# Two-axis thrust vector gimbal with propeller test mast

## Who needs it and why
- A university rocketry group steers model rockets by tilting the motor. It wants to tune the steering indoors, with a propeller on a mast in the rocket motor's place.
- The group builds five a year for its own tests. Students change and repair them.

## What it must do
- Tilt the thrust 10° each way about two axes at right angles, at 120°/s or more.
- Carry 30 N of rocket thrust.
- Give at least 1 N of propeller thrust, pushing into the gimbal as a rocket motor does.
- Change between mast and rocket motor without taking the gimbal off its base.

## Size, mass and safety
- At most 300 mm high with the mast upright, and 400 g without battery.
- Stand free on a bench at full throttle and full tilt.
- One action cuts the power to all drives. The rig must then stay standing.

## What it mates with
- Airframe: tube of 75 mm bore, with four M4 holes at 90°, 9.5 mm from its end. The mechanism may stand outside the tube.
- Rocket motors: plugged cases 28.6 to 29 mm in diameter, up to 100 g, held nozzle down.
- Brushless motor in stock: 24 mm diameter, 33 mm long; four M2 holes on a 16 mm circle; 2.3 mm shaft with a flat, 13.5 mm proud.
- Speed controller and radio receiver in stock, each under 45 × 30 × 25 mm.
- 7.4 V battery. Tilt commands come from a laptop by USB; the flight computer is a separate job.

## Environment
- Dry, 10 to 30 °C; rocket burns of a few seconds.

## Shop and suppliers
- University workshop with sheet-metal, machining, woodworking, composites, casting and 3D-printing facilities, plus outside machinists, moulders and hobby and fastener suppliers.

The designer's answer:

## What tilting the thrust asks for

Two cases set the loads.

**Mast on the bench.** I allow 0.15 kg, centred 100 mm above the inner (yaw) axis. The motor hangs 16 mm beside the mast.
- Yaw: 1.5 N × 0.10 m × sin 10° + (0.55 + 1.4) N × 0.016 m = 0.057 N m.
- Pitch, with the axis 15 mm lower and the yaw servo 28 mm off centre: 1.5 × 0.115 × sin 10° + 0.4 × 0.028 = 0.041 N m.
- A propeller guard of 55 g, the most that the mass limit could leave it, adds 0.55 × (0.165 × sin 10° + 0.016) = 0.025 N m on yaw and 0.55 × 0.18 × sin 10° = 0.017 N m on pitch. That makes 0.082 and 0.058 N m, which the servos chosen below hold steadily.

**Rocket motor.** The 30 N passes nominally through both axes. If it misses by 2 mm it asks 0.06 N m, and friction on 4 mm pivots adds 30 × 0.3 × 0.002 = 0.018 N m. That makes about 0.08 N m, or 0.09 N m on pitch with the yaw servo's weight. The case's own weight, up to 1 N, and the rocket's acceleration come on top, and have to be worked out from the group's cases and rockets.

## Choosing the layout

| Choice | Taken | Weighed against it | Why the other loses |
|---|---|---|---|
| Joint | Ring on two crossed hinges | Ball joint round the motor | It leaves roll free and needs a third restraint |
| Pitch bearings | Lugs under the ring, inside the uprights | Uprights outside the 64 mm ring | 32 + 0.2 + 6 = 38.2 mm, past the 37.3 mm seat radius, so they could not rise straight from the seat |
| Actuator | Standard servo, 0.4 N m at stall | Micro servo, about 0.15 N m | A third of stall through the yaw linkage is 0.15 × 0.9 / 3 = 0.045 N m, too little in both cases |
| Drive | Pushrods | Servo shaft as the pivot | The servo's output bearing would carry thrust |
| Propeller | Pusher, blowing upward | Puller | It loads the gimbal backwards and takes weight off the base |

The yaw axis lies 15 mm above the pitch axis, so the ring passes over the uprights. The offset adds no pitch torque from thrust: a yawed thrust line stays in the plane that holds the pitch axis.

## Pivots that students can take apart

All four pivots are M3 shoulder screws, drawn tight on brass inserts in the inner member. Their 4 mm shoulders turn in holes reamed to 4.05 mm, with 0.2 mm between faces. Each pair shares 30 N. The shorter yaw bearing, 3.3 mm long inside its chamfer, sees 15 / (4 × 3.3) = 1.1 MPa.

The ring's long wall spans 34 mm between the lugs. At the pivot hole it sees 15 × 34 / 4 = 128 N mm, about 2 MPa in a 4 × 10 mm wall.

At full yaw, one upright may take the whole side force, 30 × sin 10° = 5.2 N. At the truss that is about 3 MPa.

## Two linkages, two ratios

| Axis | Servo lever | Reduction over travel | Steady torque, third of stall | Needed | Speed, unloaded |
|---|---|---|---|---|---|
| Pitch | 11 mm | 1.65 to 2.25 | 0.22 N m | 0.09 N m | 315 / 2.25 = 140°/s |
| Yaw | 19 mm | 0.9 to 1.3 | 0.12 N m | 0.08 N m | 315 / 1.3 = 242°/s |

The short pitch rod sees up to 58 N at stall. It is M2.5 steel, screwed into its cups, so its length can be set.

The yaw rod is 81 mm between balls and sees 23 N. A 3 mm bamboo rod buckles at about π² × 10,000 × 3.98 / 81² = 60 N, so it serves. It is glued into its links.

Crush ribs at the ends of both servo windows take the endwise part of the rod forces. The screwed ears and the windows' sides take the rest.

## A mast that cannot twist

A single round dowel would resist twisting by glue alone. Two 8 mm dowels side by side in oblong sockets lock themselves.

The motor sits in an aluminium bracket, which spreads its heat before it reaches the printed plate. The 112 mm propeller presses against the end of the shaft under thrust, and a set screw bears on the flat. At 15,000 rpm each blade pulls 0.00125 kg × 0.027 m × 1571² = 83 N, about 3.6 MPa at the root.

For flight, a printed motor tube takes the mast's place on the same pivots and rod.

## Making five a year

Five sets do not repay moulds, so all the shaped pieces but the motor bracket are printed. The printed base and ring weigh about 80 g. In aluminium, at twice the density, the same shapes would add at least 80 g and break the mass limit.

| Piece | Material | Process | What it asks of the shape |
|---|---|---|---|
| Base | PETG | Printed ring down | Support under servo shelf and roof; pivots reamed in line |
| Gimbal ring | PETG | Printed top down | Support under lugs and frame; both axes drilled in one jig |
| Mast holder, motor tube | PETG | Printed upright | Insert seats drilled in line |
| Motor plate | PETG | Printed on its upper end | Collar bores stand vertical |
| Yaw arm | PETG | Printed on its outer face | Horn pocket faces up |
| Propeller | PETG | Printed flat, 0.1 mm layers | Edges two beads thick; bore reamed; balanced by sanding |
| Dowels; long rod | Maple; bamboo | Sawn | Plain round stock |
| Short rod | Stainless steel 304 | Cut from wire, threaded | Chamfered ends |
| Motor bracket | Aluminium 6061-T6 | Milled, anodised | Three set-ups |

Servos with their horns, ball joints, screws, inserts and a two-channel USB servo controller are bought.

## Leads across moving joints

The speed controller and receiver are tied to the mast. The servo controller stays on the bench, so it also serves the motor tube. Its branch lead and the mast's extension lead meet at one battery plug; pulling that plug stops all three drives. A groove and a notch in the ring let the yaw servo's lead out, and leads keep slack at both pivots.

## Building and changing over

1. Fit the rear servo and the bench foot (not drawn yet, nor is the guard in step 5) to the base, and inserts and front servo to the ring.
2. Hang the ring, then fit the pitch linkage with its servo centred.
3. Set the holder's inserts, glue up the mast, screw on the bracket and hang the mast in the ring.
4. Fit the yaw linkage, motor and electronics.
5. Store the 10° limits, sweep both axes and check the motor's direction. Fit the balanced propeller and its guard last.

To change to the rocket motor, first pull the battery plug, then unplug the mast and undo two yaw pivots and the rod's post screw.

## Check against the brief

| Target | Verdict |
|---|---|
| 10° each way, both axes | Met: free to 12° on yaw and roughly 13.5° on pitch; limits stored in the servo controller |
| 120°/s | Met unloaded: 140 and 242°/s at the slowest ratios; to be tested under load |
| 30 N thrust | Low stresses at the sections worked out; whole load path to be tested |
| 1 N from the propeller, into the gimbal | Direction met; estimated 1.4 N without the guard, to be tested with it |
| Changeover on the base | Met: two yaw pivots, the post screw and the mast's plug come undone; the ring stays on the base |
| 300 mm high | Met without guard and foot: 264.5 mm, which leaves them 300 − 264.5 = 35.5 mm |
| 400 g | Estimated 345 g, give or take 55 g, without guard and foot; to be weighed with both |
| Stands free at full throttle and tilt | Missed in sudden steps; held steady, estimated reaction within 8 mm of centre on a 37 mm foot radius, to be tested |
| One cut-off, then stays standing | Cut-off met; standing to be tested |
| 75 mm airframe, four M4 screws | Hole positions met: four at 90°, 19 / 2 = 9.5 mm from the end; a seat of the full 75 mm would leave no play, so it measures 74.6 mm, which leaves 75 − 74.6 = 0.4 mm; its fit is to be tested with a trial ring |
| 28.6 to 29 mm cases, nozzle down | Bore met: 29.3 mm, narrowed to 28.5 mm across the sprung grip ribs; friction grip and case heat on PETG to be tested; safe holding of a hot case missed: PETG softens near 80 °C, so a metal clip must also retain the case, hooked round the tube's far end so that a soft wall cannot free it; its length has to be worked out from the group's cases, whose lengths are not given |
| Stock motor, electronics, 7.4 V, USB | Met: 24.4 mm saddle, two M2 screws on the 16 mm circle, 2.28 mm bore pressed on the 2.3 mm shaft; speed controller 25 × 24 × 20 mm and receiver 43 × 26 × 24.5 mm; 7.4 V servo controller with USB |
| Dry, 10 to 30 °C | PETG has 80 − 30 = 50 °C in hand; how much of it the motor's heat takes at the plate is to be measured |

These weak spots stay open until the changes named are made; I accept only those that the brief leaves free:
- Sudden steps out to 10°, or a side push of about 0.5 N at the hub, tip the free-standing rig. Clamp it, or sweep at 60°/s or less, until the base has a wider, screwed-on bench foot; its reach has to be worked out for steps at the servos' full speed, up to 315 / 0.9 = 350°/s on yaw, with the propeller guard on.
- There is no brake. Unpowered, the mast may sink to its yaw stop at 12°. Pitch has no stop of its own; the ring meets the base at roughly 13.5° one way, and its servo does at roughly 17° the other. The base must get a pitch stop, and the foot's reach must also cover the mast's drop onto either stop.
- The pivots have no encoders or seals, and the propeller has no guard. A mesh guard on the mast must keep fingers out and stop a thrown blade; it shares 400 − 345 = 55 g with the foot, but nothing if the rig weighs 345 + 55 = 400 g, so the rig must be weighed first and lose what the two lack. The thrust that the guard costs has to be tested. The model below has no guard, foot or clip yet, and must not be released without them.
- The yaw linkage reaches 57 mm forward of the pitch axis, well outside the airframe's diameter.

design.py (build123d, millimetres) builds the pieces and their assembly, and ends with product, the parts list, where each made piece names the folder of its shop programs. Its other words: bodies: what moves as one, the first standing still; joins: how the copies of a body hold; joints: a tree, each at 0 in the pose drawn; flexible: thin and springy; loops: pins that close a linkage; cables: drawn only; order: each copy with the way it comes from, and how far; show: about six seconds of the product at work; beside: lies by the product; in_place: wound, tied or threaded where it sits; carries: the load of its use; yearly: how many are made in a year; spec: the ratings, loads, sizes and flows of such a product; drives: what moves each axis; tools: tool points with their payload. Part 1 of 2:

FILE: design.py
import math

from build123d import *


LOW = (Align.CENTER, Align.CENTER, Align.MIN)
HIGH = (Align.CENTER, Align.CENTER, Align.MAX)
SIDES = (-1, 1)

PITCH_Z = 81  # pitch axis above the desk, along x
YAW_RISE = 15  # yaw axis above the pitch axis, along y
TILT = 10  # travel of each axis to either side of upright, stored in the servo controller
YAW_STOP = 12  # where the unpowered mast comes to rest
PITCH, YAW, SPIN = -5, -2.5, -33
PIVOT_D, PIVOT_THREAD, PIVOT_HEAD_D, PIVOT_HEAD_H = 3, 4.5, 7, 1.8  # DIN 923 slotted shoulder screws, M3
JOURNAL_D, PIVOT_HOLE = 4, 4.05  # the plain shoulder runs in a reamed hole
PITCH_JOURNAL_L, YAW_JOURNAL_L = 6, 4  # each shoulder is drawn tight on a brass insert in the inner member, with thread-locker
SPOT_FACE_D = 7.5
END_PLAY = 0.2
LEAD_IN = 0.4
INSERT_WALL, INSERT_BITE, INSERT_ROOM = 0.5, 0.05, 1.5  # knurled heat-set inserts, with room under them for the melt
PIVOT_INSERT_L, LINK_INSERT_L = 5, 6

# Standard servo
SERVO_L, SERVO_W = 40, 20
SERVO_UP, SERVO_DOWN = 11, 24.5  # case above and below the ears' seat
SERVO_AXIS = 10  # output from the nearer end
SERVO_MID = SERVO_AXIS - SERVO_L / 2
EARS_L, EARS_W, EAR_T = 54, 19, 2.5
EAR_PITCH, EAR_SPREAD, EAR_HOLE = 48, 10, 3.4
COLLAR_D, COLLAR_TOP = 13, 12.5
SPLINE_D, SPLINE_ROOT, SPLINE_TEETH, SPLINE_TOP = 5.9, 5.4, 25, 16.5  # 25T servo spline
SPLINE_TAPPED, OUTPUT_SUNK = 8, 5.5
SERVO_PLAY, SERVO_END_PLAY = 0.3, 0.5  # a side, in its window of 41 x 20.6
SERVO_ROOM = 27  # behind the ears' seat, so that a standard case of 26.7 fits too
SERVO_RIB_R = 0.8  # crush ribs at both ends of each window bear on the case and take the rod's force
SERVO_LEAD_Z = -21
SERVO_BOOT_W, SERVO_BOOT_TIP, SERVO_BOOT_T, SERVO_BOOT_H = 6, 4.4, 3, 3  # rubber boot of the lead
LEAD_WAY_W, LEAD_WAY_H = 6.6, 4.8
EAR_SCREW_D, EAR_SCREW_L, EAR_PILOT, EAR_PILOT_DEPTH = 2.5, 12, 2, 10.5
EAR_SCREWS = [(SERVO_MID + s * EAR_PITCH / 2, -s * EAR_SPREAD / 2) for s in SIDES]  # one diagonal
SERVO_STALL, SERVO_SPEED = 0.4, 315  # N m and degrees a second at 6 V

# Base
BASE_D, BASE_H, BASE_WALL = 74.6, 19, 2.5  # seat for an airframe of 75 mm bore, with 0.4 of play
BASE_FLAT = 23  # the bore's flats, under the uprights
PAD_W, PAD_Y = 13, 31.5
AIRFRAME_PILOT, AIRFRAME_LEAD_IN = 3.3, 0.7  # for four thread-forming M4 screws through the airframe
UPRIGHT_X, UPRIGHT_T, UPRIGHT_W, UPRIGHT_TOP = 27.5, 6, 27, 88
SHOULDER_R, UPRIGHT_BEVEL = 8, 1.6
FOOT_W, FOOT_Z, FOOT_TOP = 39, 22, 28
TRUSS_W, TRUSS_Z, TRUSS_BAY, TRUSS_BAYS, TRUSS_RIB = 10, 23, 26.5, 2, 1.4
PITCH_SERVO_AT = (-10.5, 21, 56.5)
CRADLE_Y, CRADLE_BACK = 8.5, 31
SHELF_Z, CRADLE_TOP, CRADLE_POST = 12, 73, 20
POST_LIP, POST_BEVEL = 4, 1.5
CRADLE_RIB_XS = (-6, 3)
STRUT_ZS, STRUT_H, STRUT_T = (38, 47.5, 62), 3.5, 3

# Gimbal ring, from the pitch axis
RING_L, RING_W, RING_R, RING_H = 64, 48, 7.5, 10
RING_Z = YAW_RISE - RING_H / 2
OPENING_L, OPENING_W, OPENING_R = 56, 40, 3.5
RING_CROWN, RING_BEVEL = 2.6, 1
LUG_X, LUG_T, LUG_DROP, LUG_R, LUG_BEVEL = 17, 9.5, 4, 7, 2
THRUST_PAD_D, PITCH_PAD = 7.5, UPRIGHT_X - END_PLAY
YAW_SERVO_AT = (14.5, -35, -16.5)
FRAME_W, FRAME_L, FRAME_BACK = 24, 55, -23
HANGER_T, HANGER_R, FRAME_RELIEF = 3, 6, 2
STUD_Y, STUD_Z = 18, 1.5
STUD_PAD_D, STUD_PAD_H = 7.5, 1.5  # brings the short rod into its arm's plane
STUD_SEAT = LUG_X + LUG_T + STUD_PAD_H
FRAME_RIB_SPREAD = 14
LUG_NOTCH_Y, LUG_NOTCH_W, LUG_NOTCH_TOP = -14.5, 9, 4  # way out for the yaw servo's lead
SCOOP_R, SCOOP_W = 19, 22  # the lugs are hollowed where the motor tube's rim swings

# Mast holder and mast, from the yaw axis
PLATE_T, PLATE_W = 4, 29
HOLDER_FOOT, HOLDER_NECK, HOLDER_TOP = -8, 47, 60
NECK_Y = -10.5
BOSS_D, BOSS_BLEND = 8, (4, 12)
BOSS_END = OPENING_W / 2 - END_PLAY
STOP_REACH, STOP_TOP, STOP_BELLY, STOP_T = 20, 2.5, -7, 5  # cross bar that lands on the ring's lugs
POST_Z, POST_D, POST_END, POST_BLEND = 53, 10, -28.5, (-3, -12)
DOWEL_D, DOWEL_Z, DOWEL_L = 8, 9, 143
DOWEL_PLAY, DOWEL_PITCH, DOWEL_LEAD_IN = 0.3, 8.2, 0.6
DOWEL_X = (PLATE_T + DOWEL_D + DOWEL_PLAY) / 2
SOCKET_WALL, SOCKET_FLOOR, SOCKET_H, SOCKET_Z = 1.8, 1.6, 9, 48.5
PLATE_Z, PLATE_H = 123, 34
COLLAR_ZS, COLLAR_X, COLLAR_W = (125.5, 144.6), 12, 27.5
FLUTE_D, FLUTE_X, FLUTE_Y = 4.4, 3, 12.8  # a flute in the collar behind each screw

# Motor, bracket and propeller, from the middle of the motor's face
MOTOR_X, MOTOR_FACE = -16, 153.5
MOTOR_D, MOTOR_L = 24, 33
SHAFT_D, SHAFT_FLAT, SHAFT_L = 2.3, 0.85, 13.5
NOSE_D, NOSE_H = 6, 3.5
MOTOR_CIRCLE = 16  # four M2; a driver passes the propeller's hub
MOTOR_HOLES = [(MOTOR_CIRCLE / 2 * math.cos(math.pi / 4), s * MOTOR_CIRCLE / 2 * math.sin(math.pi / 4)) for s in SIDES]  # the two under the bracket
MOTOR_SCREW_L, MOTOR_CLEAR = 6, 2.4  # set with thread-locker
BRACKET_BACK = -PLATE_T / 2 - MOTOR_X
BRACKET_T, BRACKET_ARM = 5.5, 3.5
BRACKET_FOOT = PLATE_Z - MOTOR_FACE
BRACKET_NOSE, BRACKET_NOSE_W = NOSE_D / 2 + 0.2, 15
SADDLE_R = MOTOR_D / 2 + 0.2
BRACKET_ZS = (-24.5, -4.5)
BRACKET_HOLES = [(s * 12, z) for z in BRACKET_ZS for s in SIDES]
PEG_D, PEG_H = 2.2, 1.5  # two pegs on the plate locate the bracket
BRACKET_SCREW_D, BRACKET_SCREW_L, BRACKET_PILOT = 2.2, 12, 1.85
HUB_D, HUB_H, HUB_Z = 12, 8, 7
HUB_BORE, HUB_VENT = 2.28, 1.5  # reamed 0.02 tight on the shaft, down to a shoulder that takes the thrust
SET_SCREW_D, SET_SCREW_L, SET_SCREW_Z, SET_SCREW_PILOT = 2, 4, 3.5, 1.7  # bears on the shaft's flat; it forms its own thread, which locks it
BALANCE_D, BALANCE_DEPTH, BALANCE_AT = 2, 5, (2.8, 3)  # two holes make up for the set screw's weight
BLADE_EDGE = 0.8  # two beads
BLADE = [(4, 7.5, 48, 4), (8, 9, 42, 3.6), (13, 13, 33, 3), (18, 15, 28, 2.7), (27, 14, 22, 2.3), (38, 11.5, 18, 1.9), (48, 9, 16, 1.5), (53, 7.5, 15, 1.3), (56, 5, 15, 1.2)]  # radius, chord, angle, thickness
THRUST, ROCKET_THRUST = 1.4, 30  # newtons: the propeller at 15000 rpm, and the rocket motor that it stands in for

# Servo arms, from the servo's seat, and pushrods
ARM_HUB_D, ARM_HUB_Z, ARM_HUB_END, ARM_TOP = 9.5, 13, 3.5, 18.5
ARM_Z, ARM_L, ARM_TIP_D, ARM_R, ARM_ANGLE = 14.5, 30, 5.5, 19, 52
ARM_SPARE_HOLE = 2.5
HORN_HUB_D, HORN_TIP_D, HORN_TOP, HORN_PLAY = 7.4, 5, 17.5, 0.2  # the servos' own horns, their outer holes opened for M2.5
HORN_R, HORN_ANGLE = 11, 105
SPLINE_PLAY = 0.06
ARM_SCREW_L, ARM_SCREW_HOLE = 8, 2.7
LINK_D, LINK_HOLE = 2.5, 2.7  # M2.5 throughout the linkage; plain nuts and inserts are set with thread-locker
WASHER_D, WASHER_T = 6, 0.5  # ISO 7089, under the neck of each ball
BALL_D, BALL_HALF, BALL_NECK = 5.8, 3, 3.7
EYE_D, EYE_T, LINK_L, LINK_SHANK, LINK_FLOOR = 8.6, 3.4, 15, 5.4, 7
LINK_SCREW_L, POST_SCREW_L = 14, 12
LONG_ROD_D, LONG_ROD_L = 3, 65.5
GLUE_L = 8
STUD_BALL_D, STUD_REACH, STUD_THREAD = 4.8, 4, 6
STUD_GRIP = HORN_TOP - ARM_Z
CUP_D, CUP_L, CUP_SHANK, CUP_FLOOR = 7.2, 9, 4.8, 3.2
SHORT_ROD_L, SHORT_ROD_THREAD = 23, 8.5  # screwed home in the upper cup; the lower cup sets the length, and a nut locks it
NUT_AF, NUT_H, LOCK_NUT_H = 5, 2, 2.75

# Electronics
ESC_Z, ESC_H, ESC_W, ESC_T = 17, 24, 25, 8
SINK_T, SINK_H, SINK_W, FINS, FIN_PITCH = 12, 21, 22, 7, 2.6
RECEIVER_Z, RECEIVER_H, RECEIVER_W, RECEIVER_T, RECEIVER_R = 68, 43, 26, 14.5, 2
RECEIVER_BACK = DOWEL_X - DOWEL_D / 2
PLUG_L, PLUG_W, PLUG_T, PLUG_SUNK = 14, 8, 2.6, 8
PLUG_Z, PLUG_YS = 6, (2.8, 6, 9.2)  # the throttle channel, and two that stay empty
SEAM_W, SEAM_DEPTH = 0.4, 0.3
TIE_W, TIE_T = 4.8, 1.1
ESC_TIE_Z, RECEIVER_TIE_Z = 28.5, 87.5
BULLET_D, BULLET_L = 5.4, 17
PHASE_D, POWER_D, THIN_D, CORE_D = 2.6, 2, 1.6, 1.2
CAPACITOR_D, CAPACITOR_L = 10, 16
POWER_PLUG_L, POWER_PLUG_W, POWER_PLUG_T = 9, 7.5, 5
POWER_POLES = (1, 0, 0)  # from red to black, across the width of every battery plug
SERVO_POLES = (0, -1, 0)  # from signal to ground in every channel plug: the signal lies at the key
SPLICE_Y = 1  # extension and branch lead share the poles of the plug on the desk, one above the other
PACK_L, PACK_W, PACK_H = 42, 39, 14
DRIVER_L, DRIVER_W, DRIVER_H, DRIVER_SOCKETS = 32, 26, 9, 12  # the servo controller

# Rocket motor tube, which takes the mast holder's place in flight
TUBE_D, TUBE_BORE, TUBE_L, TUBE_PIVOT = 32, 29.3, 79, 7  # takes a plugged 29 mm motor, which has no ejection charge
THRUST_RING_BORE, THRUST_RING_H = 24, 11
GRIP_D, GRIP_ZS, GRIP_W, GRIP_RAMP = 28.5, (42, 66), 2, 4  # three ribs, sprung by the thin wall, hold a case of 28.6 to 29 by friction
TUBE_BOSS_D = 11
POST_ROOT_D, POST_ROOT_YS = 18, (13, 21)  # spreads the rod's force over the thin wall

# Places
RING = Pos(0, 0, PITCH_Z) * Rot(PITCH, 0, 0)
MAST = RING * Pos(0, 0, YAW_RISE) * Rot(0, YAW, 0)
MOTOR = MAST * Pos(MOTOR_X, 0, MOTOR_FACE)
PITCH_SEAT = Location(Plane(PITCH_SERVO_AT, x_dir=(0, 0, 1), z_dir=(-1, 0, 0)))
YAW_SEAT = Location(Plane(YAW_SERVO_AT, x_dir=(0, 0, 1), z_dir=(0, -1, 0)))


def spot(place, *at):
    """A point of a placed frame."""
    return (place * Pos(*at)).position


def way(place, *along):
    """A direction of a placed frame."""
    return spot(place, *along) - place.position


def facing(at, normal):
    return Location(Plane(at, z_dir=normal))


def bore(at, outward, d, depth, lead_in=LEAD_IN):
    """A flat-bottomed hole with a chamfered mouth, to subtract."""
    with BuildPart(mode=Mode.PRIVATE) as tool:
        with BuildSketch(Plane.XZ):
            Polygon((0, 0), (0, -depth), (d / 2, -depth), (d / 2, -lead_in), (d / 2 + lead_in, 0), align=None)
        revolve(axis=Axis.Z)
    return facing(at, outward) * tool.part


def insert_hole(at, outward, thread_d, length):
    """The seat of a heat-set insert, to subtract."""
    return bore(at, outward, thread_d + 2 * INSERT_WALL - INSERT_BITE, length + INSERT_ROOM, 0.3)


def pivot_hole(at, outward, depth):
    """A pivot's bearing, from the spot face under the screw's head, to subtract."""
    with BuildPart(mode=Mode.PRIVATE) as tool:
        Cylinder(SPOT_FACE_D / 2, PIVOT_HEAD_H, align=LOW)
        add(bore((0, 0, 0), (0, 0, 1), PIVOT_HOLE, depth, 0.3))
    return facing(at, outward) * tool.part


def crush_rib(at, length):
    """A round rib from a point toward +y, with a pointed lead-in at each end."""
    with BuildPart(mode=Mode.PRIVATE) as rib:
        with BuildSketch():
            Polygon((0, 0), (SERVO_RIB_R, 2), (SERVO_RIB_R, length - 2), (0, length), align=None)
        revolve(axis=Axis.Y)
    return Pos(at) * rib.part


def make_base():
    sx, sy, sz = PITCH_SERVO_AT
    middle = sz + SERVO_MID
    floor, roof = (middle + s * (SERVO_L / 2 + SERVO_END_PLAY) for s in SIDES)
    heel = sx + SERVO_ROOM
    cheek = sy - SERVO_W / 2 - SERVO_PLAY
    lead_x = sx - SERVO_LEAD_Z + 1
    with BuildPart() as upright:
        with BuildSketch(Plane.YZ.offset(UPRIGHT_X)) as outline:
            half = [(FOOT_W / 2, BASE_H / 2), (FOOT_W / 2, FOOT_Z), (UPRIGHT_W / 2, FOOT_TOP), (UPRIGHT_W / 2, UPRIGHT_TOP)]
            Polygon(*half, *[(-y, z) for y, z in reversed(half)], align=None)
            fillet(outline.vertices().group_by(Axis.Y)[-1], SHOULDER_R)
        extrude(amount=UPRIGHT_T)
        chamfer(upright.faces().sort_by(Axis.X)[-1].edges().filter_by_position(Axis.Z, BASE_H / 2 + 1, UPRIGHT_TOP + 1), UPRIGHT_BEVEL)
        chamfer(upright.faces().sort_by(Axis.X)[0].edges().group_by(Axis.Z)[-1], LEAD_IN)
        with BuildSketch(Plane.YZ.offset(UPRIGHT_X)) as truss:  # truss of crossed ribs
            with Locations(*[(0, TRUSS_Z + (k + 0.5) * TRUSS_BAY) for k in range(TRUSS_BAYS)]):
                Rectangle(TRUSS_W, TRUSS_BAY)
                for s in SIDES:
                    Rectangle(TRUSS_RIB, TRUSS_BAY * 1.2, rotation=s * math.degrees(math.atan2(TRUSS_W, TRUSS_BAY)), mode=Mode.SUBTRACT)
            fillet(truss.vertices(), 0.5)
        extrude(amount=UPRIGHT_T, mode=Mode.SUBTRACT)
    with BuildPart() as base:
        with BuildSketch() as room:
            Circle(BASE_D / 2 - BASE_WALL)
            Rectangle(2 * BASE_FLAT, BASE_D, mode=Mode.INTERSECT)
            with Locations(*[(0, s * (PAD_Y + PAD_W / 2)) for s in SIDES]):
                Rectangle(PAD_W, PAD_W, mode=Mode.SUBTRACT)
            fillet(room.vertices(), 1)
        opening = extrude(amount=BASE_H, mode=Mode.PRIVATE)
        Cylinder(BASE_D / 2, BASE_H, align=LOW)
        chamfer(base.edges().filter_by(GeomType.CIRCLE), LEAD_IN)
        add(opening, mode=Mode.SUBTRACT)
        with PolarLocations(0, 2):
            add(upright.part)
        with BuildSketch(Plane.XZ.offset(-CRADLE_Y)) as cradle:  # open at the back, where the pitch servo slides in
            Polygon((-BASE_FLAT, SHELF_Z), (BASE_FLAT, SHELF_Z), (BASE_FLAT, BASE_H), (CRADLE_POST, BASE_H), (CRADLE_POST, CRADLE_TOP), (sx, CRADLE_TOP),
                    (sx, roof), (heel, roof), (heel, floor), (sx, floor), (sx, BASE_H), (-BASE_FLAT, BASE_H), align=None)
            fillet(cradle.vertices().group_by(Axis.Y)[-1].sort_by(Axis.X)[-1], 3)
        extrude(amount=CRADLE_Y - CRADLE_BACK)
        chamfer([edge for edge in base.edges().filter_by(Axis.X).filter_by_position(Axis.Z, floor - 1, roof + 1) if edge.center().Y > sy], LEAD_IN)
        for x in CRADLE_RIB_XS:
            for s in SIDES:
                add(crush_rib((x, cheek, middle + s * (SERVO_L / 2 + SERVO_RIB_R)), SERVO_W - 1))
        with BuildSketch(Plane.XY.offset(floor)):  # bevelled lip that the case stops on
            Polygon((heel, CRADLE_Y), (heel, cheek), (heel - POST_LIP, cheek), (heel - POST_LIP, CRADLE_Y + POST_BEVEL), (heel - POST_BEVEL, CRADLE_Y), align=None)
        extrude(amount=roof - floor)
        with Locations((sx + 1.5, CRADLE_Y, (BASE_H + floor) / 2)):  # rib beside the lower ear
            Box(3, 1.6, floor - BASE_H)
        with Locations((lead_x, CRADLE_Y, (roof + CRADLE_TOP) / 2)):  # pad that backs the lead's notch
            Box(6, 2, CRADLE_TOP - roof)
        with Locations(*[((CRADLE_POST + UPRIGHT_X) / 2, CRADLE_Y + STRUT_T / 2, z) for z in STRUT_ZS]):
            Box(UPRIGHT_X - CRADLE_POST, STRUT_T, STRUT_H)
        with Locations((lead_x, sy - LEAD_WAY_W / 2, roof)):  # way out for the servo's lead
            Box(LEAD_WAY_W, SERVO_W, CRADLE_TOP, align=(Align.CENTER, Align.MIN, Align.MIN), mode=Mode.SUBTRACT)
        Cylinder(BASE_D / 2, UPRIGHT_TOP, align=LOW, mode=Mode.INTERSECT)
        for k in range(4):
            out = way(Rot(0, 0, 90 * k), 1, 0, 0)
            add(bore(out * BASE_D / 2 + Vector(0, 0, BASE_H / 2), out, AIRFRAME_PILOT, BASE_D / 2 - BASE_FLAT + 1, AIRFRAME_LEAD_IN), mode=Mode.SUBTRACT)
        for s in SIDES:
            add(pivot_hole((s * (PITCH_PAD + PITCH_JOURNAL_L - END_PLAY), 0, PITCH_Z), (s, 0, 0), UPRIGHT_T), mode=Mode.SUBTRACT)
        for x, y in EAR_SCREWS:
            add(bore(spot(PITCH_SEAT, x, y, 0), (-1, 0, 0), EAR_PILOT, EAR_PILOT_DEPTH), mode=Mode.SUBTRACT)
    return base.part


def make_gimbal_ring():
    fx, front, shaft_z = YAW_SERVO_AT
    mid, top = shaft_z + SERVO_MID, RING_Z + RING_H
    frame_top = mid + FRAME_L / 2
    window_l, lead_floor = SERVO_L + 2 * SERVO_END_PLAY, shaft_z + SERVO_AXIS
    with BuildPart() as lug:
        with BuildSketch(Plane.YZ.offset(LUG_X)) as outline:
            with Locations((0, (RING_Z - LUG_DROP) / 2)):
                Rectangle(RING_W, RING_Z + LUG_DROP)
            fillet(outline.vertices().group_by(Axis.Y)[0], LUG_R)
        extrude(amount=LUG_T)
        chamfer(lug.faces().sort_by(Axis.X)[-1].edges().filter_by_position(Axis.Z, 1 - LUG_DROP, RING_Z - 1).filter_by(Axis.Z), LUG_BEVEL)
        with Locations(facing((LUG_X, 0, 0), (1, 0, 0))):
            Cylinder(THRUST_PAD_D / 2, PITCH_PAD - LUG_X, align=LOW)
        chamfer(lug.faces().sort_by(Axis.X)[-1].edges(), LEAD_IN)
    with BuildPart() as ring:
        with BuildSketch(Plane.XY.offset(RING_Z)):
            RectangleRounded(RING_L, RING_W, RING_R)
        extrude(amount=RING_H)
        chamfer(ring.edges().group_by(Axis.Z)[-1], RING_BEVEL)
        with BuildSketch(Plane.XZ):  # the short walls curve in at the top
            with BuildLine():
                edge, knee = RING_L / 2, RING_Z + 2
                crown = TangentArc((edge, knee), (edge - RING_CROWN, top), tangent=(0, 1))
                Polyline(crown @ 1, (edge + 1, top), (edge + 1, knee), crown @ 0)
            make_face()
            mirror(about=Plane.YZ)
        extrude(amount=RING_W, both=True, mode=Mode.SUBTRACT)
        with BuildSketch(Plane.XY.offset(RING_Z)):
            RectangleRounded(OPENING_L, OPENING_W, OPENING_R)
        extrude(amount=RING_H, mode=Mode.SUBTRACT)
        chamfer(ring.faces().sort_by(Axis.Z)[-1].inner_wires()[0].edges(), LEAD_IN)
        with PolarLocations(0, 2):
            add(lug.part)
        with Locations(facing((0, 0, YAW_RISE), (0, 1, 0))):
            Cylinder(SCOOP_R, SCOOP_W, mode=Mode.SUBTRACT)
        with Locations(facing((-STUD_SEAT, STUD_Y, STUD_Z), (1, 0, 0))):
            Cylinder(STUD_PAD_D / 2, STUD_PAD_H, align=LOW)
        with BuildSketch(Plane.YZ.offset(fx - FRAME_W / 2)) as side:  # hanger and frame of the yaw servo
            Polygon((FRAME_BACK, RING_Z), (FRAME_BACK, frame_top), (front, frame_top), (front, mid - FRAME_L / 2), (FRAME_BACK, mid - FRAME_L / 2),
                    (FRAME_BACK, shaft_z + SERVO_AXIS), (FRAME_BACK + HANGER_T, shaft_z + SERVO_AXIS), (FRAME_BACK + HANGER_T, RING_Z), align=None)
            fillet(side.vertices().sort_by_distance((FRAME_BACK, frame_top, 0))[0], HANGER_R)
        extrude(amount=FRAME_W)
        with BuildSketch(Plane.XZ.offset(-front)):
            with Locations((fx, mid)):
                Rectangle(SERVO_W + 2 * SERVO_PLAY, window_l)
        extrude(amount=-SERVO_ROOM, mode=Mode.SUBTRACT)
        with Locations((fx, front, mid)):  # the rails stand back from the ears' seats
            Box(FRAME_W, 2 * FRAME_RELIEF, window_l, mode=Mode.SUBTRACT)
        mouth = ring.edges().filter_by_position(Axis.Z, mid - window_l / 2 - 0.1, mid + window_l / 2 + 0.1).filter_by_position(Axis.X, fx - SERVO_W / 2 - 1, fx + SERVO_W / 2 + 1)
        chamfer(mouth.filter_by(Axis.X).group_by(Axis.Y)[0] + mouth.filter_by(Axis.Z).group_by(Axis.Y)[0], LEAD_IN)
        for x in SIDES:
            for z in SIDES:
                add(crush_rib((fx + x * FRAME_RIB_SPREAD / 2, front + 1, mid + z * (SERVO_L / 2 + SERVO_RIB_R)), FRAME_BACK - front - 2))
        with BuildSketch(Plane.XZ.offset(-front)):  # groove that passes the boot and the folded lead as the servo slides in
            half = [(LEAD_WAY_W / 2, 0), (LEAD_WAY_W / 2, 2), (SERVO_BOOT_TIP / 2, LEAD_WAY_H)]
            Polygon(*[(fx + x, lead_floor + z) for x, z in half + [(-x, z) for x, z in reversed(half)]], align=None)
        extrude(amount=front - LUG_NOTCH_Y, mode=Mode.SUBTRACT)
        with BuildSketch(Plane.YZ.offset(LUG_X)):
            with Locations((LUG_NOTCH_Y, -LUG_DROP)):
                RectangleRounded(LUG_NOTCH_W, 2 * (LUG_DROP + LUG_NOTCH_TOP), 3)
        extrude(amount=LUG_T, mode=Mode.SUBTRACT)
        for s in SIDES:
            add(insert_hole((s * PITCH_PAD, 0, 0), (s, 0, 0), PIVOT_D, LUG_T), mode=Mode.SUBTRACT)
            add(pivot_hole((0, s * (BOSS_END + YAW_JOURNAL_L - END_PLAY), YAW_RISE), (0, s, 0), YAW_JOURNAL_L), mode=Mode.SUBTRACT)
        add(insert_hole((-STUD_SEAT, STUD_Y, STUD_Z), (-1, 0, 0), LINK_D, LINK_INSERT_L), mode=Mode.SUBTRACT)
        for x, y in EAR_SCREWS:
            add(bore(spot(YAW_SEAT, x, y, 0), (0, -1, 0), EAR_PILOT, EAR_PILOT_DEPTH), mode=Mode.SUBTRACT)
    return ring.part


def dowel_room(grow=0):
    """The section that both dowels stand in."""
    with BuildSketch(mode=Mode.PRIVATE) as room:
        with Locations((DOWEL_X, 0)):
            SlotCenterToCenter(DOWEL_PITCH, DOWEL_D + DOWEL_PLAY + 2 * grow, rotation=90)
    return room.sketch


def blended_boss(d, blend, end, bevel):
    """Half the section of a boss along y: it swells out of the plate between the two values of blend, and runs on to end."""
    root, full = blend
    outward = math.copysign(1, end)
    with BuildSketch(mode=Mode.PRIVATE) as section:
        with BuildLine():
            swell = Spline((PLATE_T / 2 - 0.3, root), (d / 2, full), tangents=((0.15, outward), (0, outward)))
            Polyline(swell @ 1, (d / 2, end - outward * bevel), (d / 2 - bevel, end), (0, end), (0, root), swell @ 0)
        make_face()
    return section.sketch


def make_mast_holder():
    edge, flare = PLATE_W / 2, BOSS_D + 3
    with BuildPart() as socket:
        with BuildSketch():
            add(dowel_room(SOCKET_WALL))
            add(dowel_room(), mode=Mode.SUBTRACT)
        extrude(amount=SOCKET_H)
        chamfer(socket.faces().sort_by(Axis.Z)[-1].inner_wires()[0].edges(), DOWEL_LEAD_IN)
    with BuildPart() as holder:
        with BuildSketch(Plane.YZ) as outline:
            with BuildLine():
                Polyline((edge, flare), (edge, HOLDER_TOP), (NECK_Y, HOLDER_TOP), (NECK_Y, HOLDER_NECK), (-edge, HOLDER_NECK), (-edge, flare))
                for s in SIDES:
                    ear = TangentArc((s * edge, flare), (s * (BOSS_END - 1), BOSS_D / 2 - 1), tangent=(0, -1))
                    Polyline(ear @ 1, (s * (BOSS_END - 1), 1 - BOSS_D / 2), (s * (edge - 1), HOLDER_FOOT), (0, HOLDER_FOOT))
            make_face()
            fillet([outline.vertices().sort_by_distance(at)[0] for at in ((edge, HOLDER_TOP, 0), (-edge, HOLDER_NECK, 0))], 3)
        extrude(amount=PLATE_T / 2, both=True)
        with BuildSketch():  # pivot bosses, which blend into the plate
            add(blended_boss(BOSS_D, BOSS_BLEND, BOSS_END, 0.6))
            mirror(about=Plane.XZ)
        revolve(axis=Axis.Y)
        with BuildSketch(Plane.XZ.offset(BOSS_END - 0.6)) as bar:  # each tip of the stop bar lies flat on a lug at the stop
            lean = math.radians(YAW_STOP)
            land = [(x, x * math.tan(lean) - RING_H / 2 / math.cos(lean)) for x in (LUG_X - 0.5, STOP_REACH)]
            half = [(LUG_X - 3, STOP_BELLY), *land, (STOP_REACH, STOP_TOP)]
            Polygon(*half, *[(-x, z) for x, z in reversed(half)], align=None)
            fillet(bar.vertices().group_by(Axis.Y)[-1], 2)
        extrude(amount=-STOP_T)
        with BuildSketch(Plane.XY.offset(POST_Z)):  # post of the long rod
            add(blended_boss(POST_D, POST_BLEND, POST_END, LEAD_IN))
        revolve(axis=Axis((0, 0, POST_Z), (0, 1, 0)))
        with Locations((0, 0, DOWEL_Z - SOCKET_FLOOR), (0, 0, SOCKET_Z)):
            add(socket.part)
        with BuildSketch(Plane.XY.offset(DOWEL_Z)):  # the lower socket's floor
            add(dowel_room())
        extrude(amount=-SOCKET_FLOOR)
        with BuildSketch(Plane.XY.offset(DOWEL_Z)):
            add(dowel_room())
        extrude(amount=HOLDER_TOP, mode=Mode.SUBTRACT)
        for s in SIDES:
            add(insert_hole((0, s * BOSS_END, 0), (0, s, 0), PIVOT_D, PIVOT_INSERT_L), mode=Mode.SUBTRACT)
        add(insert_hole((0, POST_END, POST_Z), (0, -1, 0), LINK_D, LINK_INSERT_L), mode=Mode.SUBTRACT)
    return holder.part


def make_dowel():
    with BuildPart() as dowel:
        Cylinder(DOWEL_D / 2, DOWEL_L, align=LOW)
    return dowel.part


def make_motor_plate():
    with BuildPart() as collar:
        with BuildSketch() as outline:
            Rectangle(COLLAR_X, COLLAR_W, align=(Align.MIN, Align.CENTER))
            fillet(outline.vertices().group_by(Axis.X)[-1], 2)
            add(dowel_room(), mode=Mode.SUBTRACT)
        extrude(amount=SOCKET_H)
        chamfer(collar.faces().sort_by(Axis.Z)[0].inner_wires()[0].edges(), DOWEL_LEAD_IN)
    with BuildPart() as plate:
        Box(PLATE_T, PLATE_W, PLATE_H, align=LOW)
        with Locations(*[(0, 0, z - PLATE_Z) for z in COLLAR_ZS]):
            add(collar.part)
        with BuildSketch(Plane.XY.offset(COLLAR_ZS[1] + SOCKET_H - PLATE_Z)):  # the upper collar is closed and stops on the dowels
            add(dowel_room())
        extrude(amount=DOWEL_Z + DOWEL_L - COLLAR_ZS[1] - SOCKET_H)
        with BuildSketch(Plane.YZ.offset(FLUTE_X)):
            with Locations(*[(s * FLUTE_Y, z - BRACKET_FOOT) for z in BRACKET_ZS for s in SIDES]):
                Circle(FLUTE_D / 2)
        extrude(amount=COLLAR_X, mode=Mode.SUBTRACT)
        with Locations(*[facing((-PLATE_T / 2, 0, z - BRACKET_FOOT), (-1, 0, 0)) for z in BRACKET_ZS]):
            Cylinder(PEG_D / 2, PEG_H, align=LOW)
        chamfer(plate.edges().group_by(Axis.X)[0], LEAD_IN)
        for y, z in BRACKET_HOLES:
            add(bore((-PLATE_T / 2, y, z - BRACKET_FOOT), (-1, 0, 0), BRACKET_PILOT, PLATE_T / 2 + FLUTE_X), mode=Mode.SUBTRACT)
    return plate.part


BRACKET_FACE = BRACKET_BACK - BRACKET_T
PEG_HOLES = [(0, z) for z in BRACKET_ZS]
BRACKET_PLAN = [(BRACKET_NOSE, -BRACKET_NOSE_W / 2), (BRACKET_FACE, -PLATE_W / 2), (BRACKET_BACK, -PLATE_W / 2),
                (BRACKET_BACK, PLATE_W / 2), (BRACKET_FACE, PLATE_W / 2), (BRACKET_NOSE, BRACKET_NOSE_W / 2)]


def make_motor_bracket():
    with BuildPart() as bracket:
        with BuildSketch(Plane.XY.offset(BRACKET_FOOT)):
            with Locations((BRACKET_FACE + BRACKET_T / 2, 0)):
                Rectangle(BRACKET_T, PLATE_W)
            Circle(SADDLE_R, mode=Mode.SUBTRACT)  # the saddle locates the can
        extrude(amount=-BRACKET_FOOT)
        with BuildSketch():
            Polygon(*BRACKET_PLAN, align=None)
            with Locations(*MOTOR_HOLES):
                Circle(MOTOR_CLEAR / 2, mode=Mode.SUBTRACT)
        extrude(amount=BRACKET_ARM)
        with BuildSketch(Plane.YZ.offset(BRACKET_FACE)):
            with Locations(*BRACKET_HOLES, *PEG_HOLES):
                Circle(MOTOR_CLEAR / 2)
        extrude(amount=BRACKET_T, mode=Mode.SUBTRACT)
    return bracket.part


def make_propeller():
    """A pusher: it turns clockwise seen from above and blows upward, so that its thrust bears down into the gimbal as a rocket motor's does."""
    with BuildPart() as blade:
        for radius, chord, angle, thick in BLADE:
            with BuildSketch(Plane.YZ.offset(radius)):
                with BuildLine(Pos(0, HUB_H / 2) * Rot(0, 0, angle)):  # aerofoil, thickest toward its leading edge, which is the lower one
                    back, face = [Spline((chord / 2, s * BLADE_EDGE / 2), (-chord / 8, s * thick / 2), (-chord / 2, s * BLADE_EDGE / 2)) for s in SIDES]
                    Line(back @ 0, face @ 0)
                    Line(back @ 1, face @ 1)
                make_face()
        loft()
    with BuildPart() as propeller:
        Cylinder(HUB_D / 2, HUB_H, align=LOW)
        chamfer(propeller.edges().filter_by(GeomType.CIRCLE), LEAD_IN)
        with PolarLocations(0, 2):
            add(blade.part)
        add(bore((0, 0, 0), (0, 0, -1), HUB_BORE, SHAFT_L - HUB_Z, 0.3), mode=Mode.SUBTRACT)
        Cylinder(HUB_VENT / 2, HUB_H, align=LOW, mode=Mode.SUBTRACT)
        with Locations(facing((0, 0, SET_SCREW_Z), (0, 1, 0))):
            Cylinder(SET_SCREW_PILOT / 2, HUB_D, align=LOW, mode=Mode.SUBTRACT)
        with Locations(*[(s * BALANCE_AT[0], BALANCE_AT[1], HUB_H) for s in SIDES]):
            Hole(BALANCE_D / 2, BALANCE_DEPTH)
    return propeller.part


def spline_outline(play=0):
    """The corners of the 25T spline."""
    step = math.pi / SPLINE_TEETH
    radii = [(d + play) / 2 for d in (SPLINE_D, SPLINE_ROOT)] * SPLINE_TEETH
    return [(r * math.cos(k * step), r * math.sin(k * step)) for k, r in enumerate(radii)]


def lever_outline(length, hub_d, tip_d):
    """A tapered lever along x, round at both ends."""
    lean = math.asin((hub_d - tip_d) / 2 / length)
    hub, tip = [(x + d / 2 * math.sin(lean), d / 2 * math.cos(lean)) for x, d in ((0, hub_d), (length, tip_d))]
    with BuildSketch(mode=Mode.PRIVATE) as outline:
        with BuildLine():
            Line(hub, tip)
            ThreePointArc(tip, (length + tip_d / 2, 0), (tip[0], -tip[1]))
            Line((tip[0], -tip[1]), (hub[0], -hub[1]))
            ThreePointArc((hub[0], -hub[1]), (-hub_d / 2, 0), hub)
        make_face()
    return outline.sketch


def make_yaw_arm():
    with BuildPart() as arm:
        with BuildSketch(Plane.XY.offset(ARM_Z)):
            add(lever_outline(ARM_L, ARM_HUB_D, ARM_TIP_D))
            for x, d in ((0, ARM_SCREW_HOLE), (ARM_R, LINK_HOLE), (ARM_L, ARM_SPARE_HOLE)):
                with Locations((x, 0)):
                    Circle(d / 2, mode=Mode.SUBTRACT)
        extrude(amount=ARM_TOP - ARM_Z)
        with BuildSketch(Plane.XY.offset(ARM_HUB_Z)):  # the hub steps out toward the servo
            add(lever_outline(ARM_L, ARM_HUB_D, ARM_TIP_D))
            split(bisect_by=Plane.YZ.offset(ARM_HUB_END), keep=Keep.BOTTOM)
        extrude(amount=ARM_Z - ARM_HUB_Z)
        with BuildSketch(Plane.XY.offset(ARM_HUB_Z)):  # pocket for the servo's horn; the centre screw and the ball's screw clamp both together
            add(lever_outline(ARM_R, HORN_HUB_D + HORN_PLAY, HORN_TIP_D + HORN_PLAY))
        extrude(amount=HORN_TOP - ARM_HUB_Z, mode=Mode.SUBTRACT)
    return arm.part


def make_long_rod():
    with BuildPart() as rod:
        Cylinder(LONG_ROD_D / 2, LONG_ROD_L)
    return rod.part


def make_short_rod():
    with BuildPart() as rod:
        Cylinder(LINK_D / 2, SHORT_ROD_L)
        chamfer(rod.edges().filter_by(GeomType.CIRCLE), 0.3)
    return rod.part


def make_motor_tube():
    with BuildPart() as rib:
        with BuildSketch(Plane.YZ):
            (low, high), wall = GRIP_ZS, TUBE_BORE / 2
            Polygon((wall, low), (wall, high), (GRIP_D / 2, high - GRIP_RAMP), (GRIP_D / 2, low + GRIP_RAMP), align=None)
        extrude(amount=GRIP_W / 2, both=True)
    with BuildPart() as tube:
        Cylinder(TUBE_D / 2, TUBE_L, align=LOW)
        chamfer(tube.edges().group_by(Axis.Z)[0], LEAD_IN)
        for s in SIDES:
            with Locations(facing((0, s * (TUBE_D / 2 - 1), TUBE_PIVOT), (0, s, 0))):
                Cone(TUBE_BOSS_D / 2, BOSS_D / 2 - 0.3, BOSS_END - TUBE_D / 2 + 1, align=LOW)
        with Locations(facing((0, 0, TUBE_PIVOT + POST_Z), (0, -1, 0))):  # post of the long rod
            Cylinder(POST_D / 2, -POST_END, align=LOW)
            with Locations((0, 0, POST_ROOT_YS[0])):
                Cone(POST_ROOT_D / 2, POST_D / 2, POST_ROOT_YS[1] - POST_ROOT_YS[0], align=LOW)
        Cylinder(THRUST_RING_BORE / 2, TUBE_L, align=LOW, mode=Mode.SUBTRACT)
        add(bore((0, 0, TUBE_L), (0, 0, 1), TUBE_BORE, TUBE_L - THRUST_RING_H, 0.3), mode=Mode.SUBTRACT)
        with PolarLocations(0, 3):
            add(rib.part)
        for s in SIDES:
            add(insert_hole((0, s * BOSS_END, TUBE_PIVOT), (0, s, 0), PIVOT_D, BOSS_END - THRUST_RING_BORE / 2), mode=Mode.SUBTRACT)
        add(insert_hole((0, POST_END, TUBE_PIVOT + POST_Z), (0, -1, 0), LINK_D, LINK_INSERT_L), mode=Mode.SUBTRACT)
    return tube.part


# Bought units


def make_servo_case():
    near, far = SERVO_AXIS, SERVO_AXIS - SERVO_L
    with BuildPart() as case:
        with Locations((SERVO_MID, 0, -SERVO_DOWN)):
            Box(SERVO_L, SERVO_W, SERVO_UP + SERVO_DOWN, align=LOW)
        fillet(case.edges().filter_by(Axis.Z), 1)
        with BuildSketch(Plane.XZ):  # the gear cover slopes at both ends
            Polygon((far, SERVO_UP - 4.5), (far + 8, SERVO_UP), (far, SERVO_UP), align=None)
            Polygon((near, SERVO_UP - 2), (near, SERVO_UP), (near - 2, SERVO_UP), align=None)
        extrude(amount=SERVO_W, both=True, mode=Mode.SUBTRACT)
        with BuildSketch(Plane.YZ):
            Polygon((SERVO_W / 2, SERVO_UP - 1.7), (SERVO_W / 2, SERVO_UP), (SERVO_W / 2 - 1.7, SERVO_UP), align=None)
            mirror(about=Plane.YZ)
        extrude(amount=SERVO_L, both=True, mode=Mode.SUBTRACT)
        for z in (-1.5, 6.5 - SERVO_DOWN):  # seams between gear cover, middle and floor
            with BuildSketch(Plane.XY.offset(z)):
                with Locations((SERVO_MID, 0)):
                    Rectangle(SERVO_L + 1, SERVO_W + 1)
                    RectangleRounded(SERVO_L - 0.5, SERVO_W - 0.5, 0.8, mode=Mode.SUBTRACT)
            extrude(amount=0.3, mode=Mode.SUBTRACT)
        with BuildSketch():
            with Locations((SERVO_MID, 0)):
                RectangleRounded(EARS_L, EARS_W, 1.5)
                with GridLocations(EAR_PITCH, EAR_SPREAD, 2, 2):
                    Circle(EAR_HOLE / 2, mode=Mode.SUBTRACT)
        extrude(amount=EAR_T)
        with BuildSketch(Plane.XZ):  # a rib on each ear
            for s in SIDES:
                Polygon(*[(SERVO_MID + s * x, z) for x, z in ((SERVO_L / 2, EAR_T), (EARS_L / 2 - 1, EAR_T), (SERVO_L / 2, EAR_T + 2))][::s], align=None)
        extrude(amount=0.6, both=True)
        with Locations((0, 0, SERVO_UP)):
            Cone(COLLAR_D / 2, COLLAR_D / 2 - 0.8, COLLAR_TOP - SERVO_UP, align=LOW)
            with Locations((-9.5, 0)):
                Cone(2.2, 1.7, 0.6, align=LOW)
            with Locations(*[(-8.5, s * 5.3) for s in SIDES]):
                Cone(1.3, 0.9, 0.6, align=LOW)
            with Locations((-16.5, 0)):  # label field
                Box(9.5, 15.5, 0.4, mode=Mode.SUBTRACT)
        with Locations((0, 0, COLLAR_TOP)):
            Hole(SPLINE_D / 2 + 0.05, OUTPUT_SUNK + 0.05)
        with BuildSketch(Plane.XY.offset(SERVO_LEAD_Z)):  # the lead's boot
            Polygon((near, -SERVO_BOOT_W / 2), (near + SERVO_BOOT_H, -SERVO_BOOT_TIP / 2), (near + SERVO_BOOT_H, SERVO_BOOT_TIP / 2), (near, SERVO_BOOT_W / 2), align=None)
        extrude(amount=SERVO_BOOT_T / 2, both=True)
        with BuildSketch(Plane.XY.offset(-SERVO_DOWN)):  # heads of the four case screws
            with Locations((SERVO_MID, 0)):
                with GridLocations(SERVO_L - 5, SERVO_W - 5, 2, 2):
                    Circle(1.8)
                    Circle(1.5, mode=Mode.SUBTRACT)
                    Rectangle(2, 0.5)
                    Rectangle(0.5, 2)
        extrude(amount=0.6, mode=Mode.SUBTRACT)
    return case.part


def make_servo_output():
    with BuildPart() as output:
        with Locations((0, 0, COLLAR_TOP)):
            Cylinder(SPLINE_D / 2 + 0.02, OUTPUT_SUNK, align=HIGH)
        with BuildSketch(Plane.XY.offset(COLLAR_TOP)):
            Polygon(*spline_outline(), align=None)
        extrude(amount=SPLINE_TOP - COLLAR_TOP)
        with Locations((0, 0, SPLINE_TOP)):
            Hole(LINK_D / 2, SPLINE_TAPPED)
    return output.part


def make_horn(reach):
    with BuildPart() as horn:
        with BuildSketch(Plane.XY.offset(ARM_Z)):
            add(lever_outline(reach, HORN_HUB_D, HORN_TIP_D))
            with Locations((reach, 0)):
                Circle(LINK_HOLE / 2, mode=Mode.SUBTRACT)
        extrude(amount=HORN_TOP - ARM_Z)
        with Locations((0, 0, ARM_HUB_Z)):
            Cylinder(HORN_HUB_D / 2, ARM_Z - ARM_HUB_Z, align=LOW)
        chamfer(horn.faces().sort_by(Axis.Z)[-1].outer_wire().edges(), 0.3)
        with BuildSketch(Plane.XY.offset(ARM_HUB_Z)):
            Polygon(*spline_outline(SPLINE_PLAY), align=None)
        extrude(amount=SPLINE_TOP - ARM_HUB_Z, mode=Mode.SUBTRACT)
        with Locations((0, 0, ARM_HUB_Z)):
            Cone(SPLINE_D / 2 + 0.2, SPLINE_ROOT / 2 - 0.1, 0.55, align=LOW, mode=Mode.SUBTRACT)
        Cylinder(ARM_SCREW_HOLE / 2, HORN_TOP, align=LOW, mode=Mode.SUBTRACT)
    return horn.part


CAP_T, MAGNET_D, STATOR_BORE = 4, 9, 10
BEARING_D, BEARING_T = 6, 2.5
BEARING_ZS = (-CAP_T, CAP_T - MOTOR_L - BEARING_T)
BOOT_AT, BOOT_L = (-4.5, -5), 6


def make_motor_can():
    with BuildPart() as can:
        Cylinder(MOTOR_D / 2, MOTOR_L, align=HIGH)
        chamfer(can.edges().filter_by(GeomType.CIRCLE), 0.5)
        Cylinder(NOSE_D / 2, NOSE_H, align=LOW)
        with Locations((0, 0, -CAP_T)):
            Cylinder(MOTOR_D / 2 - 1, MOTOR_L - 2 * CAP_T, align=HIGH, mode=Mode.SUBTRACT)
        with Locations(*[(0, 0, z) for z in BEARING_ZS]):
            Cylinder(BEARING_D / 2, BEARING_T, align=LOW, mode=Mode.SUBTRACT)
        Hole(SHAFT_D / 2 + 0.5, MOTOR_L - 1)
        with Locations(*[(s * x, y) for x, y in MOTOR_HOLES for s in SIDES]):
            Hole(1, CAP_T - 0.5)
        with BuildSketch(Plane.XY.offset(-MOTOR_L)):  # sleeve where the three phases leave
            with Locations(BOOT_AT):
                SlotOverall(8.6, 3.6, rotation=-35)
        extrude(amount=-BOOT_L)
    return can.part


def make_motor_stator():
    with BuildPart() as stator:
        with BuildSketch(Plane.XZ):  # stack with its end windings
            Polygon(*[(r, z - MOTOR_L / 2) for r, z in ((STATOR_BORE / 2, -8), (6, -8), (6, -11.5), (10, -11.5), (10, -8), (MOTOR_D / 2 - 1, -8),
                                                        (MOTOR_D / 2 - 1, 8), (10, 8), (10, 11.5), (6, 11.5), (6, 8), (STATOR_BORE / 2, 8))], align=None)
        revolve(axis=Axis.Z)
    return stator.part


def make_motor_rotor():
    with BuildPart() as rotor:
        with Locations((0, 0, BEARING_ZS[1])):
            Cylinder(SHAFT_D / 2, SHAFT_L - BEARING_ZS[1], align=LOW)
        chamfer(rotor.edges().group_by(Axis.Z)[-1], 0.2)
        with Locations((0, 0, -MOTOR_L / 2)):
            Cylinder(MAGNET_D / 2, 16)
            Cylinder(1.7, MOTOR_L - 2 * CAP_T - 0.1)
        with Locations((0, SHAFT_FLAT, HUB_Z - 1)):
            Box(SHAFT_D, SHAFT_D, SHAFT_L, align=(Align.CENTER, Align.MIN, Align.MIN), mode=Mode.SUBTRACT)
    return rotor.part


def make_motor_bearing():
    with BuildPart() as bearing:
        Cylinder(BEARING_D / 2, BEARING_T, align=LOW)
        Hole(SHAFT_D / 2 + 0.02)
    return bearing.part


def seam(x, width, low, high):
    """The groove round a case where its halves meet, to subtract."""
    with BuildPart(mode=Mode.PRIVATE) as groove:
        with Locations((x, 0, (low + high) / 2)):
            Box(SEAM_W, width + 1, high - low + 1)
            Box(SEAM_W, width - 2 * SEAM_DEPTH, high - low - 2 * SEAM_DEPTH, mode=Mode.SUBTRACT)
    return groove.part


def make_speed_controller():
    with BuildPart() as esc:
        with BuildSketch():
            with Locations((-ESC_T / 2, 0)):
                RectangleRounded(ESC_T, ESC_W, 1)
        extrude(amount=ESC_H)
        add(seam(-2, ESC_W, 0, ESC_H), mode=Mode.SUBTRACT)
        with BuildSketch(Plane.XY.offset(ESC_H - SINK_H)) as sink:
            with Locations((-ESC_T - SINK_T / 2 + 0.5, (SINK_W - ESC_W) / 2 + 0.3)):
                RectangleRounded(SINK_T + 1, SINK_W, 1)
            with Locations(*[(-ESC_T - SINK_T, 3.3 - ESC_W / 2 + k * FIN_PITCH) for k in range(FINS)]):
                Rectangle(SINK_T + 2, FIN_PITCH / 2, mode=Mode.SUBTRACT)
        extrude(amount=SINK_H - 0.5)
    return esc.part


def make_receiver():
    face = -RECEIVER_T
    with BuildPart() as receiver:
        with Locations((face / 2, 0, 0)):
            Box(RECEIVER_T, RECEIVER_W, RECEIVER_H, align=LOW)
        fillet(receiver.edges().filter_by(Axis.Z), RECEIVER_R)
        chamfer(receiver.edges().group_by(Axis.Z)[0] + receiver.edges().group_by(Axis.Z)[-1], 0.8)
        with Locations(*[(face / 2, s * RECEIVER_W / 2, RECEIVER_H / 2) for s in SIDES]):  # sunk side panels
            Box(8.5, 1.2, RECEIVER_H - 8, mode=Mode.SUBTRACT)
        add(seam(-2.5, RECEIVER_W, 0, RECEIVER_H), mode=Mode.SUBTRACT)
        with BuildSketch():  # fluted front corners
            for s in SIDES:
                with Locations((face + RECEIVER_R, s * (RECEIVER_W / 2 - RECEIVER_R))):
                    with PolarLocations(RECEIVER_R, 3, s * 135 - 25, 75):
                        Circle(SEAM_DEPTH)
        extrude(amount=RECEIVER_H, mode=Mode.SUBTRACT)
        with Locations((face, -5.5, RECEIVER_H / 2)):  # label field
            Box(0.5, 10, RECEIVER_H - 5, mode=Mode.SUBTRACT)
        with Locations(*[(face, 1.5 + 1.6 * k, RECEIVER_H - 12) for k in range(6)]):  # ribbed half of the face
            Box(0.8, 0.7, 19, mode=Mode.SUBTRACT)
        with Locations((face - 3.5, 4.8, 28.5)):  # crystal holder
            Box(9, 5.5, 12)
        with Locations((face - 8.5, 4.8, 28.5)):  # the crystal's pull tab
            Box(3, 2, 8)
        with Locations(*[Pos(face + PLUG_SUNK, y, PLUG_Z) * Rot(90, 0, 0) for y in PLUG_YS]):  # three keyed channel sockets
            add(plug_shape(0.1), mode=Mode.SUBTRACT)
    return receiver.part


def plug_shape(play):
    with BuildPart(mode=Mode.PRIVATE) as plug:
        Box(PLUG_L, PLUG_W + play, PLUG_T + play, align=(Align.MAX, Align.CENTER, Align.CENTER))
        with Locations((0, PLUG_W / 2, 0)):  # key
            Box(PLUG_L, 1.4 + play, 1 + play, align=(Align.MAX, Align.CENTER, Align.CENTER))
    return plug.part


def make_channel_plug():
    return plug_shape(0)


def make_servo_controller():
    with BuildPart() as driver:
        with Locations((DRIVER_L / 2, 0, 0)):
            Box(DRIVER_L, DRIVER_W, DRIVER_H)
        fillet(driver.edges().filter_by(Axis.Z), 2)
        with Locations(*[(PLUG_SUNK, s * DRIVER_SOCKETS / 2, 0) for s in SIDES]):  # two keyed sockets
            add(plug_shape(0.1), mode=Mode.SUBTRACT)
        with Locations((DRIVER_L / 2, DRIVER_W / 2, 0)):  # USB socket, for the commands
            Box(7.7, 10, 3, mode=Mode.SUBTRACT)
    return driver.part

def make_bullet_plug():
    with BuildPart() as plug:
        with BuildSketch(Plane.XZ):
            r, neck, end = BULLET_D / 2, PHASE_D / 2 + 0.3, BULLET_L / 2
            half = [(0, end + 2), (neck, end + 2), (r - 0.2, end), (r, end - 0.3), (r, 3), (r - 0.4, 2.7)]
            Polygon(*half, *[(x, -z) for x, z in reversed(half)], align=None)
        revolve(axis=Axis.Z)
    return plug.part


def make_capacitor():
    with BuildPart() as capacitor:
        Cylinder(CAPACITOR_D / 2, CAPACITOR_L)
        fillet(capacitor.edges().filter_by(GeomType.CIRCLE), 2.5)
    return capacitor.part


def make_battery_plug():
    with BuildPart() as plug:
        Box(POWER_PLUG_W - 1, POWER_PLUG_T - 1, POWER_PLUG_L, align=HIGH)  # the load's half
        Box(POWER_PLUG_W, POWER_PLUG_T, POWER_PLUG_L, align=LOW)  # the live half, pushed over it
        chamfer(plug.edges().filter_by(Axis.Z).group_by(Axis.Y)[0], 0.8)  # keyed against reversal
    return plug.part


def make_battery():
    with BuildPart() as pack:
        Box(PACK_W, PACK_L, PACK_H, align=LOW)
        fillet(pack.edges(), 1.2)
        with Locations((0, 0, PACK_H)):  # label field
            Box(PACK_W - 7, PACK_L - 8, 0.4, mode=Mode.SUBTRACT)
    return pack.part


def strap_outline(corners, grow):
    """The outline of a strap drawn anticlockwise round corners (x, y, radius)."""
    rounds = [(Vector(x, y), r + grow) for x, y, r in corners]
    normals = []
    for (a, ra), (b, rb) in zip(rounds, rounds[1:] + rounds[:1]):
        normals.append((b - a).normalized().rotate(Axis.Z, -math.degrees(math.acos((ra - rb) / (b - a).length))))
    with BuildSketch(mode=Mode.PRIVATE) as outline:
        with BuildLine():
            for k, (centre, r) in enumerate(rounds):
                before, after = normals[k - 1], normals[k]
                ThreePointArc(centre + before * r, centre + (before + after).normalized() * r, centre + after * r)
                following, r_next = rounds[(k + 1) % len(rounds)]
                Line(centre + after * r, following + after * r_next)
        make_face()
    return outline.sketch


def cable_tie(corners, head_at, head_turn, width=TIE_W):
    with BuildPart() as head:
        Box(width - 0.6, width + 1.6, width + 1.4, align=(Align.MIN, Align.CENTER, Align.CENTER))
        fillet(head.edges().filter_by(Axis.X), 1.2)
        with Locations((width - 0.6, 0, 0)):  # the tail's slot
            Box(1.6, TIE_T + 0.4, width - 0.6, mode=Mode.SUBTRACT)
    with BuildPart() as tie:
        with BuildSketch():
            add(strap_outline(corners, TIE_T))
        extrude(amount=width / 2, both=True)
        with Locations(Location(head_at, (0, 0, head_turn))):
            add(head.part)
        with BuildSketch():
            add(strap_outline(corners, 0))
        extrude(amount=width, both=True, mode=Mode.SUBTRACT)
    return tie.part


DOWEL_CORNERS = [(DOWEL_X, s * DOWEL_PITCH / 2, DOWEL_D / 2) for s in SIDES]


def make_controller_tie():
    nose, side, edge = -PLATE_T / 2 - ESC_T - SINK_T + 1, 1.3 - ESC_W / 2, PLATE_W / 2 - 0.1
    corners = [(nose, side, 1), (-PLATE_T / 2, -edge, 0.1), (PLATE_T / 2 - 0.05, -edge, 0.12), *DOWEL_CORNERS,
               (PLATE_T / 2 - 0.05, edge, 0.12), (-PLATE_T / 2, edge, 0.1), (-PLATE_T / 2 - ESC_T + 1, ESC_W / 2 - 1, 1.1), (nose, side + SINK_W - 2, 1)]
    return cable_tie(corners, (DOWEL_X + DOWEL_D / 2, 3, 0), 0)


def make_receiver_tie():
    front, back, side = RECEIVER_BACK - RECEIVER_T + RECEIVER_R, RECEIVER_BACK - RECEIVER_R, RECEIVER_W / 2 - RECEIVER_R
    corners = [(front, -side, RECEIVER_R), (back, -side, RECEIVER_R), *DOWEL_CORNERS, (back, side, RECEIVER_R), (front, side, RECEIVER_R)]
    return cable_tie(corners, (front - RECEIVER_R, 5, -0.6), 180)


def make_bundle_tie():
    return cable_tie([(1.5, -0.3, 3), (1.5, 0.3, 3), (-1.5, 0.3, 3), (-1.5, -0.3, 3)], (4.5, 2, 0), 0)


def make_ball_link():
    with BuildPart() as link:
        Cylinder(EYE_D / 2, EYE_T)
        fillet(link.edges().filter_by(GeomType.CIRCLE), 0.8)
        with BuildSketch():
            Polygon((BALL_D / 2, 0), (LINK_L, 0), (LINK_L, LINK_SHANK / 2), (LINK_FLOOR - 0.5, LINK_SHANK / 2), (BALL_D / 2, EYE_T / 2 - 0.1), align=None)
        revolve(axis=Axis.X)
        with BuildSketch():  # web between eye and shank
            Polygon((1.5, -EYE_D / 2 + 0.4), (LINK_FLOOR + 1, -2), (LINK_FLOOR + 1, 2), (1.5, EYE_D / 2 - 0.4), align=None)
        extrude(amount=0.8, both=True)
        Sphere(BALL_D / 2 + 0.03, mode=Mode.SUBTRACT)
        for s in SIDES:  # relief for the ball's neck
            with Locations(facing((0, 0, s * 1.2), (0, 0, s))):
                Cone(BALL_D / 2 - 0.3, BALL_D / 2 + 0.2, 0.8, align=LOW, mode=Mode.SUBTRACT)
        add(bore((LINK_L, 0, 0), (1, 0, 0), LONG_ROD_D + 0.08, LINK_L - LINK_FLOOR), mode=Mode.SUBTRACT)
    return link.part


def make_link_ball():
    with BuildPart() as ball:
        Sphere(BALL_D / 2)
        Cylinder(BALL_NECK / 2, 2 * BALL_HALF)
        Hole(LINK_D / 2 + 0.05)
    return ball.part


def make_glue_fillet():
    with BuildPart() as glue:
        with BuildSketch(Plane.XZ):
            with BuildLine():
                bead = Spline((LINK_SHANK / 2, 0), (LINK_SHANK / 2 + 0.1, 2.5), (LONG_ROD_D / 2 + 0.7, 5.5), (LONG_ROD_D / 2 + 0.25, GLUE_L))
                Polyline(bead @ 1, (LONG_ROD_D / 2, GLUE_L), (LONG_ROD_D / 2, 0), bead @ 0)
            make_face()
        revolve(axis=Axis.Z)
    return glue.part


def make_ball_cup():
    with BuildPart() as cup:
        Sphere(CUP_D / 2)
        with Locations(facing((0, 0, 0), (1, 0, 0))):
            Cylinder(CUP_SHANK / 2, CUP_L, align=LOW)
        Sphere(STUD_BALL_D / 2 + 0.03, mode=Mode.SUBTRACT)
        with Locations((0, 0, -1.1)):
            Cylinder(CUP_D / 2 + 0.1, CUP_D, align=HIGH, mode=Mode.SUBTRACT)
        with Locations(facing((CUP_L, 0, 0), (1, 0, 0))):
            Hole(LINK_D / 2, CUP_L - CUP_FLOOR)
    return cup.part


def make_ball_stud():
    with BuildPart() as stud:
        Sphere(STUD_BALL_D / 2)
        Cylinder(LINK_D / 2, STUD_REACH + STUD_THREAD, align=HIGH)
        with BuildSketch(Plane.XY.offset(-STUD_REACH)):
            RegularPolygon(NUT_AF / 2, 6, major_radius=False)
        extrude(amount=1.2)
    return stud.part


def pan_screw(d, length, head_d, head_h, socket=0.0, point=0.0):
    tip = point or 0.12 * d
    with BuildPart() as screw:
        with BuildSketch(Plane.XZ):
            with BuildLine():
                rim = Polyline((0, head_h), (0, -length), (0.1 * d if point else d / 2 - tip, -length), (d / 2, tip - length), (d / 2, 0), (head_d / 2, 0), (head_d / 2, 0.45 * head_h))
                dome = TangentArc((head_d / 2, 0.45 * head_h), (head_d / 2 - 0.55 * head_h, head_h), tangent=(0, 1))
                Line(dome @ 1, (0, head_h))
            make_face()
        revolve(axis=Axis.Z)
        with BuildSketch(Plane.XY.offset(head_h)):
            if socket:
                RegularPolygon(socket / 2, 6, major_radius=False)
            else:
                Rectangle(0.55 * head_d, 0.22 * d)
                Rectangle(0.22 * d, 0.55 * head_d)
        extrude(amount=-head_h / 2, mode=Mode.SUBTRACT)
    return screw.part


def shoulder_screw(journal_l):
    """DIN 923, from the shoulder's seat."""
    with BuildPart() as screw:
        Cylinder(PIVOT_D / 2, PIVOT_THREAD, align=HIGH)
        chamfer(screw.edges().group_by(Axis.Z)[0], 0.3)
        Cylinder(JOURNAL_D / 2, journal_l, align=LOW)
        with Locations((0, 0, journal_l)):
            Cylinder(PIVOT_HEAD_D / 2, PIVOT_HEAD_H, align=LOW)
        fillet(screw.edges().group_by(Axis.Z)[-1], 0.7)
        with Locations((0, 0, journal_l + PIVOT_HEAD_H)):
            Box(PIVOT_HEAD_D, 0.8, PIVOT_HEAD_H, mode=Mode.SUBTRACT)
    return screw.part
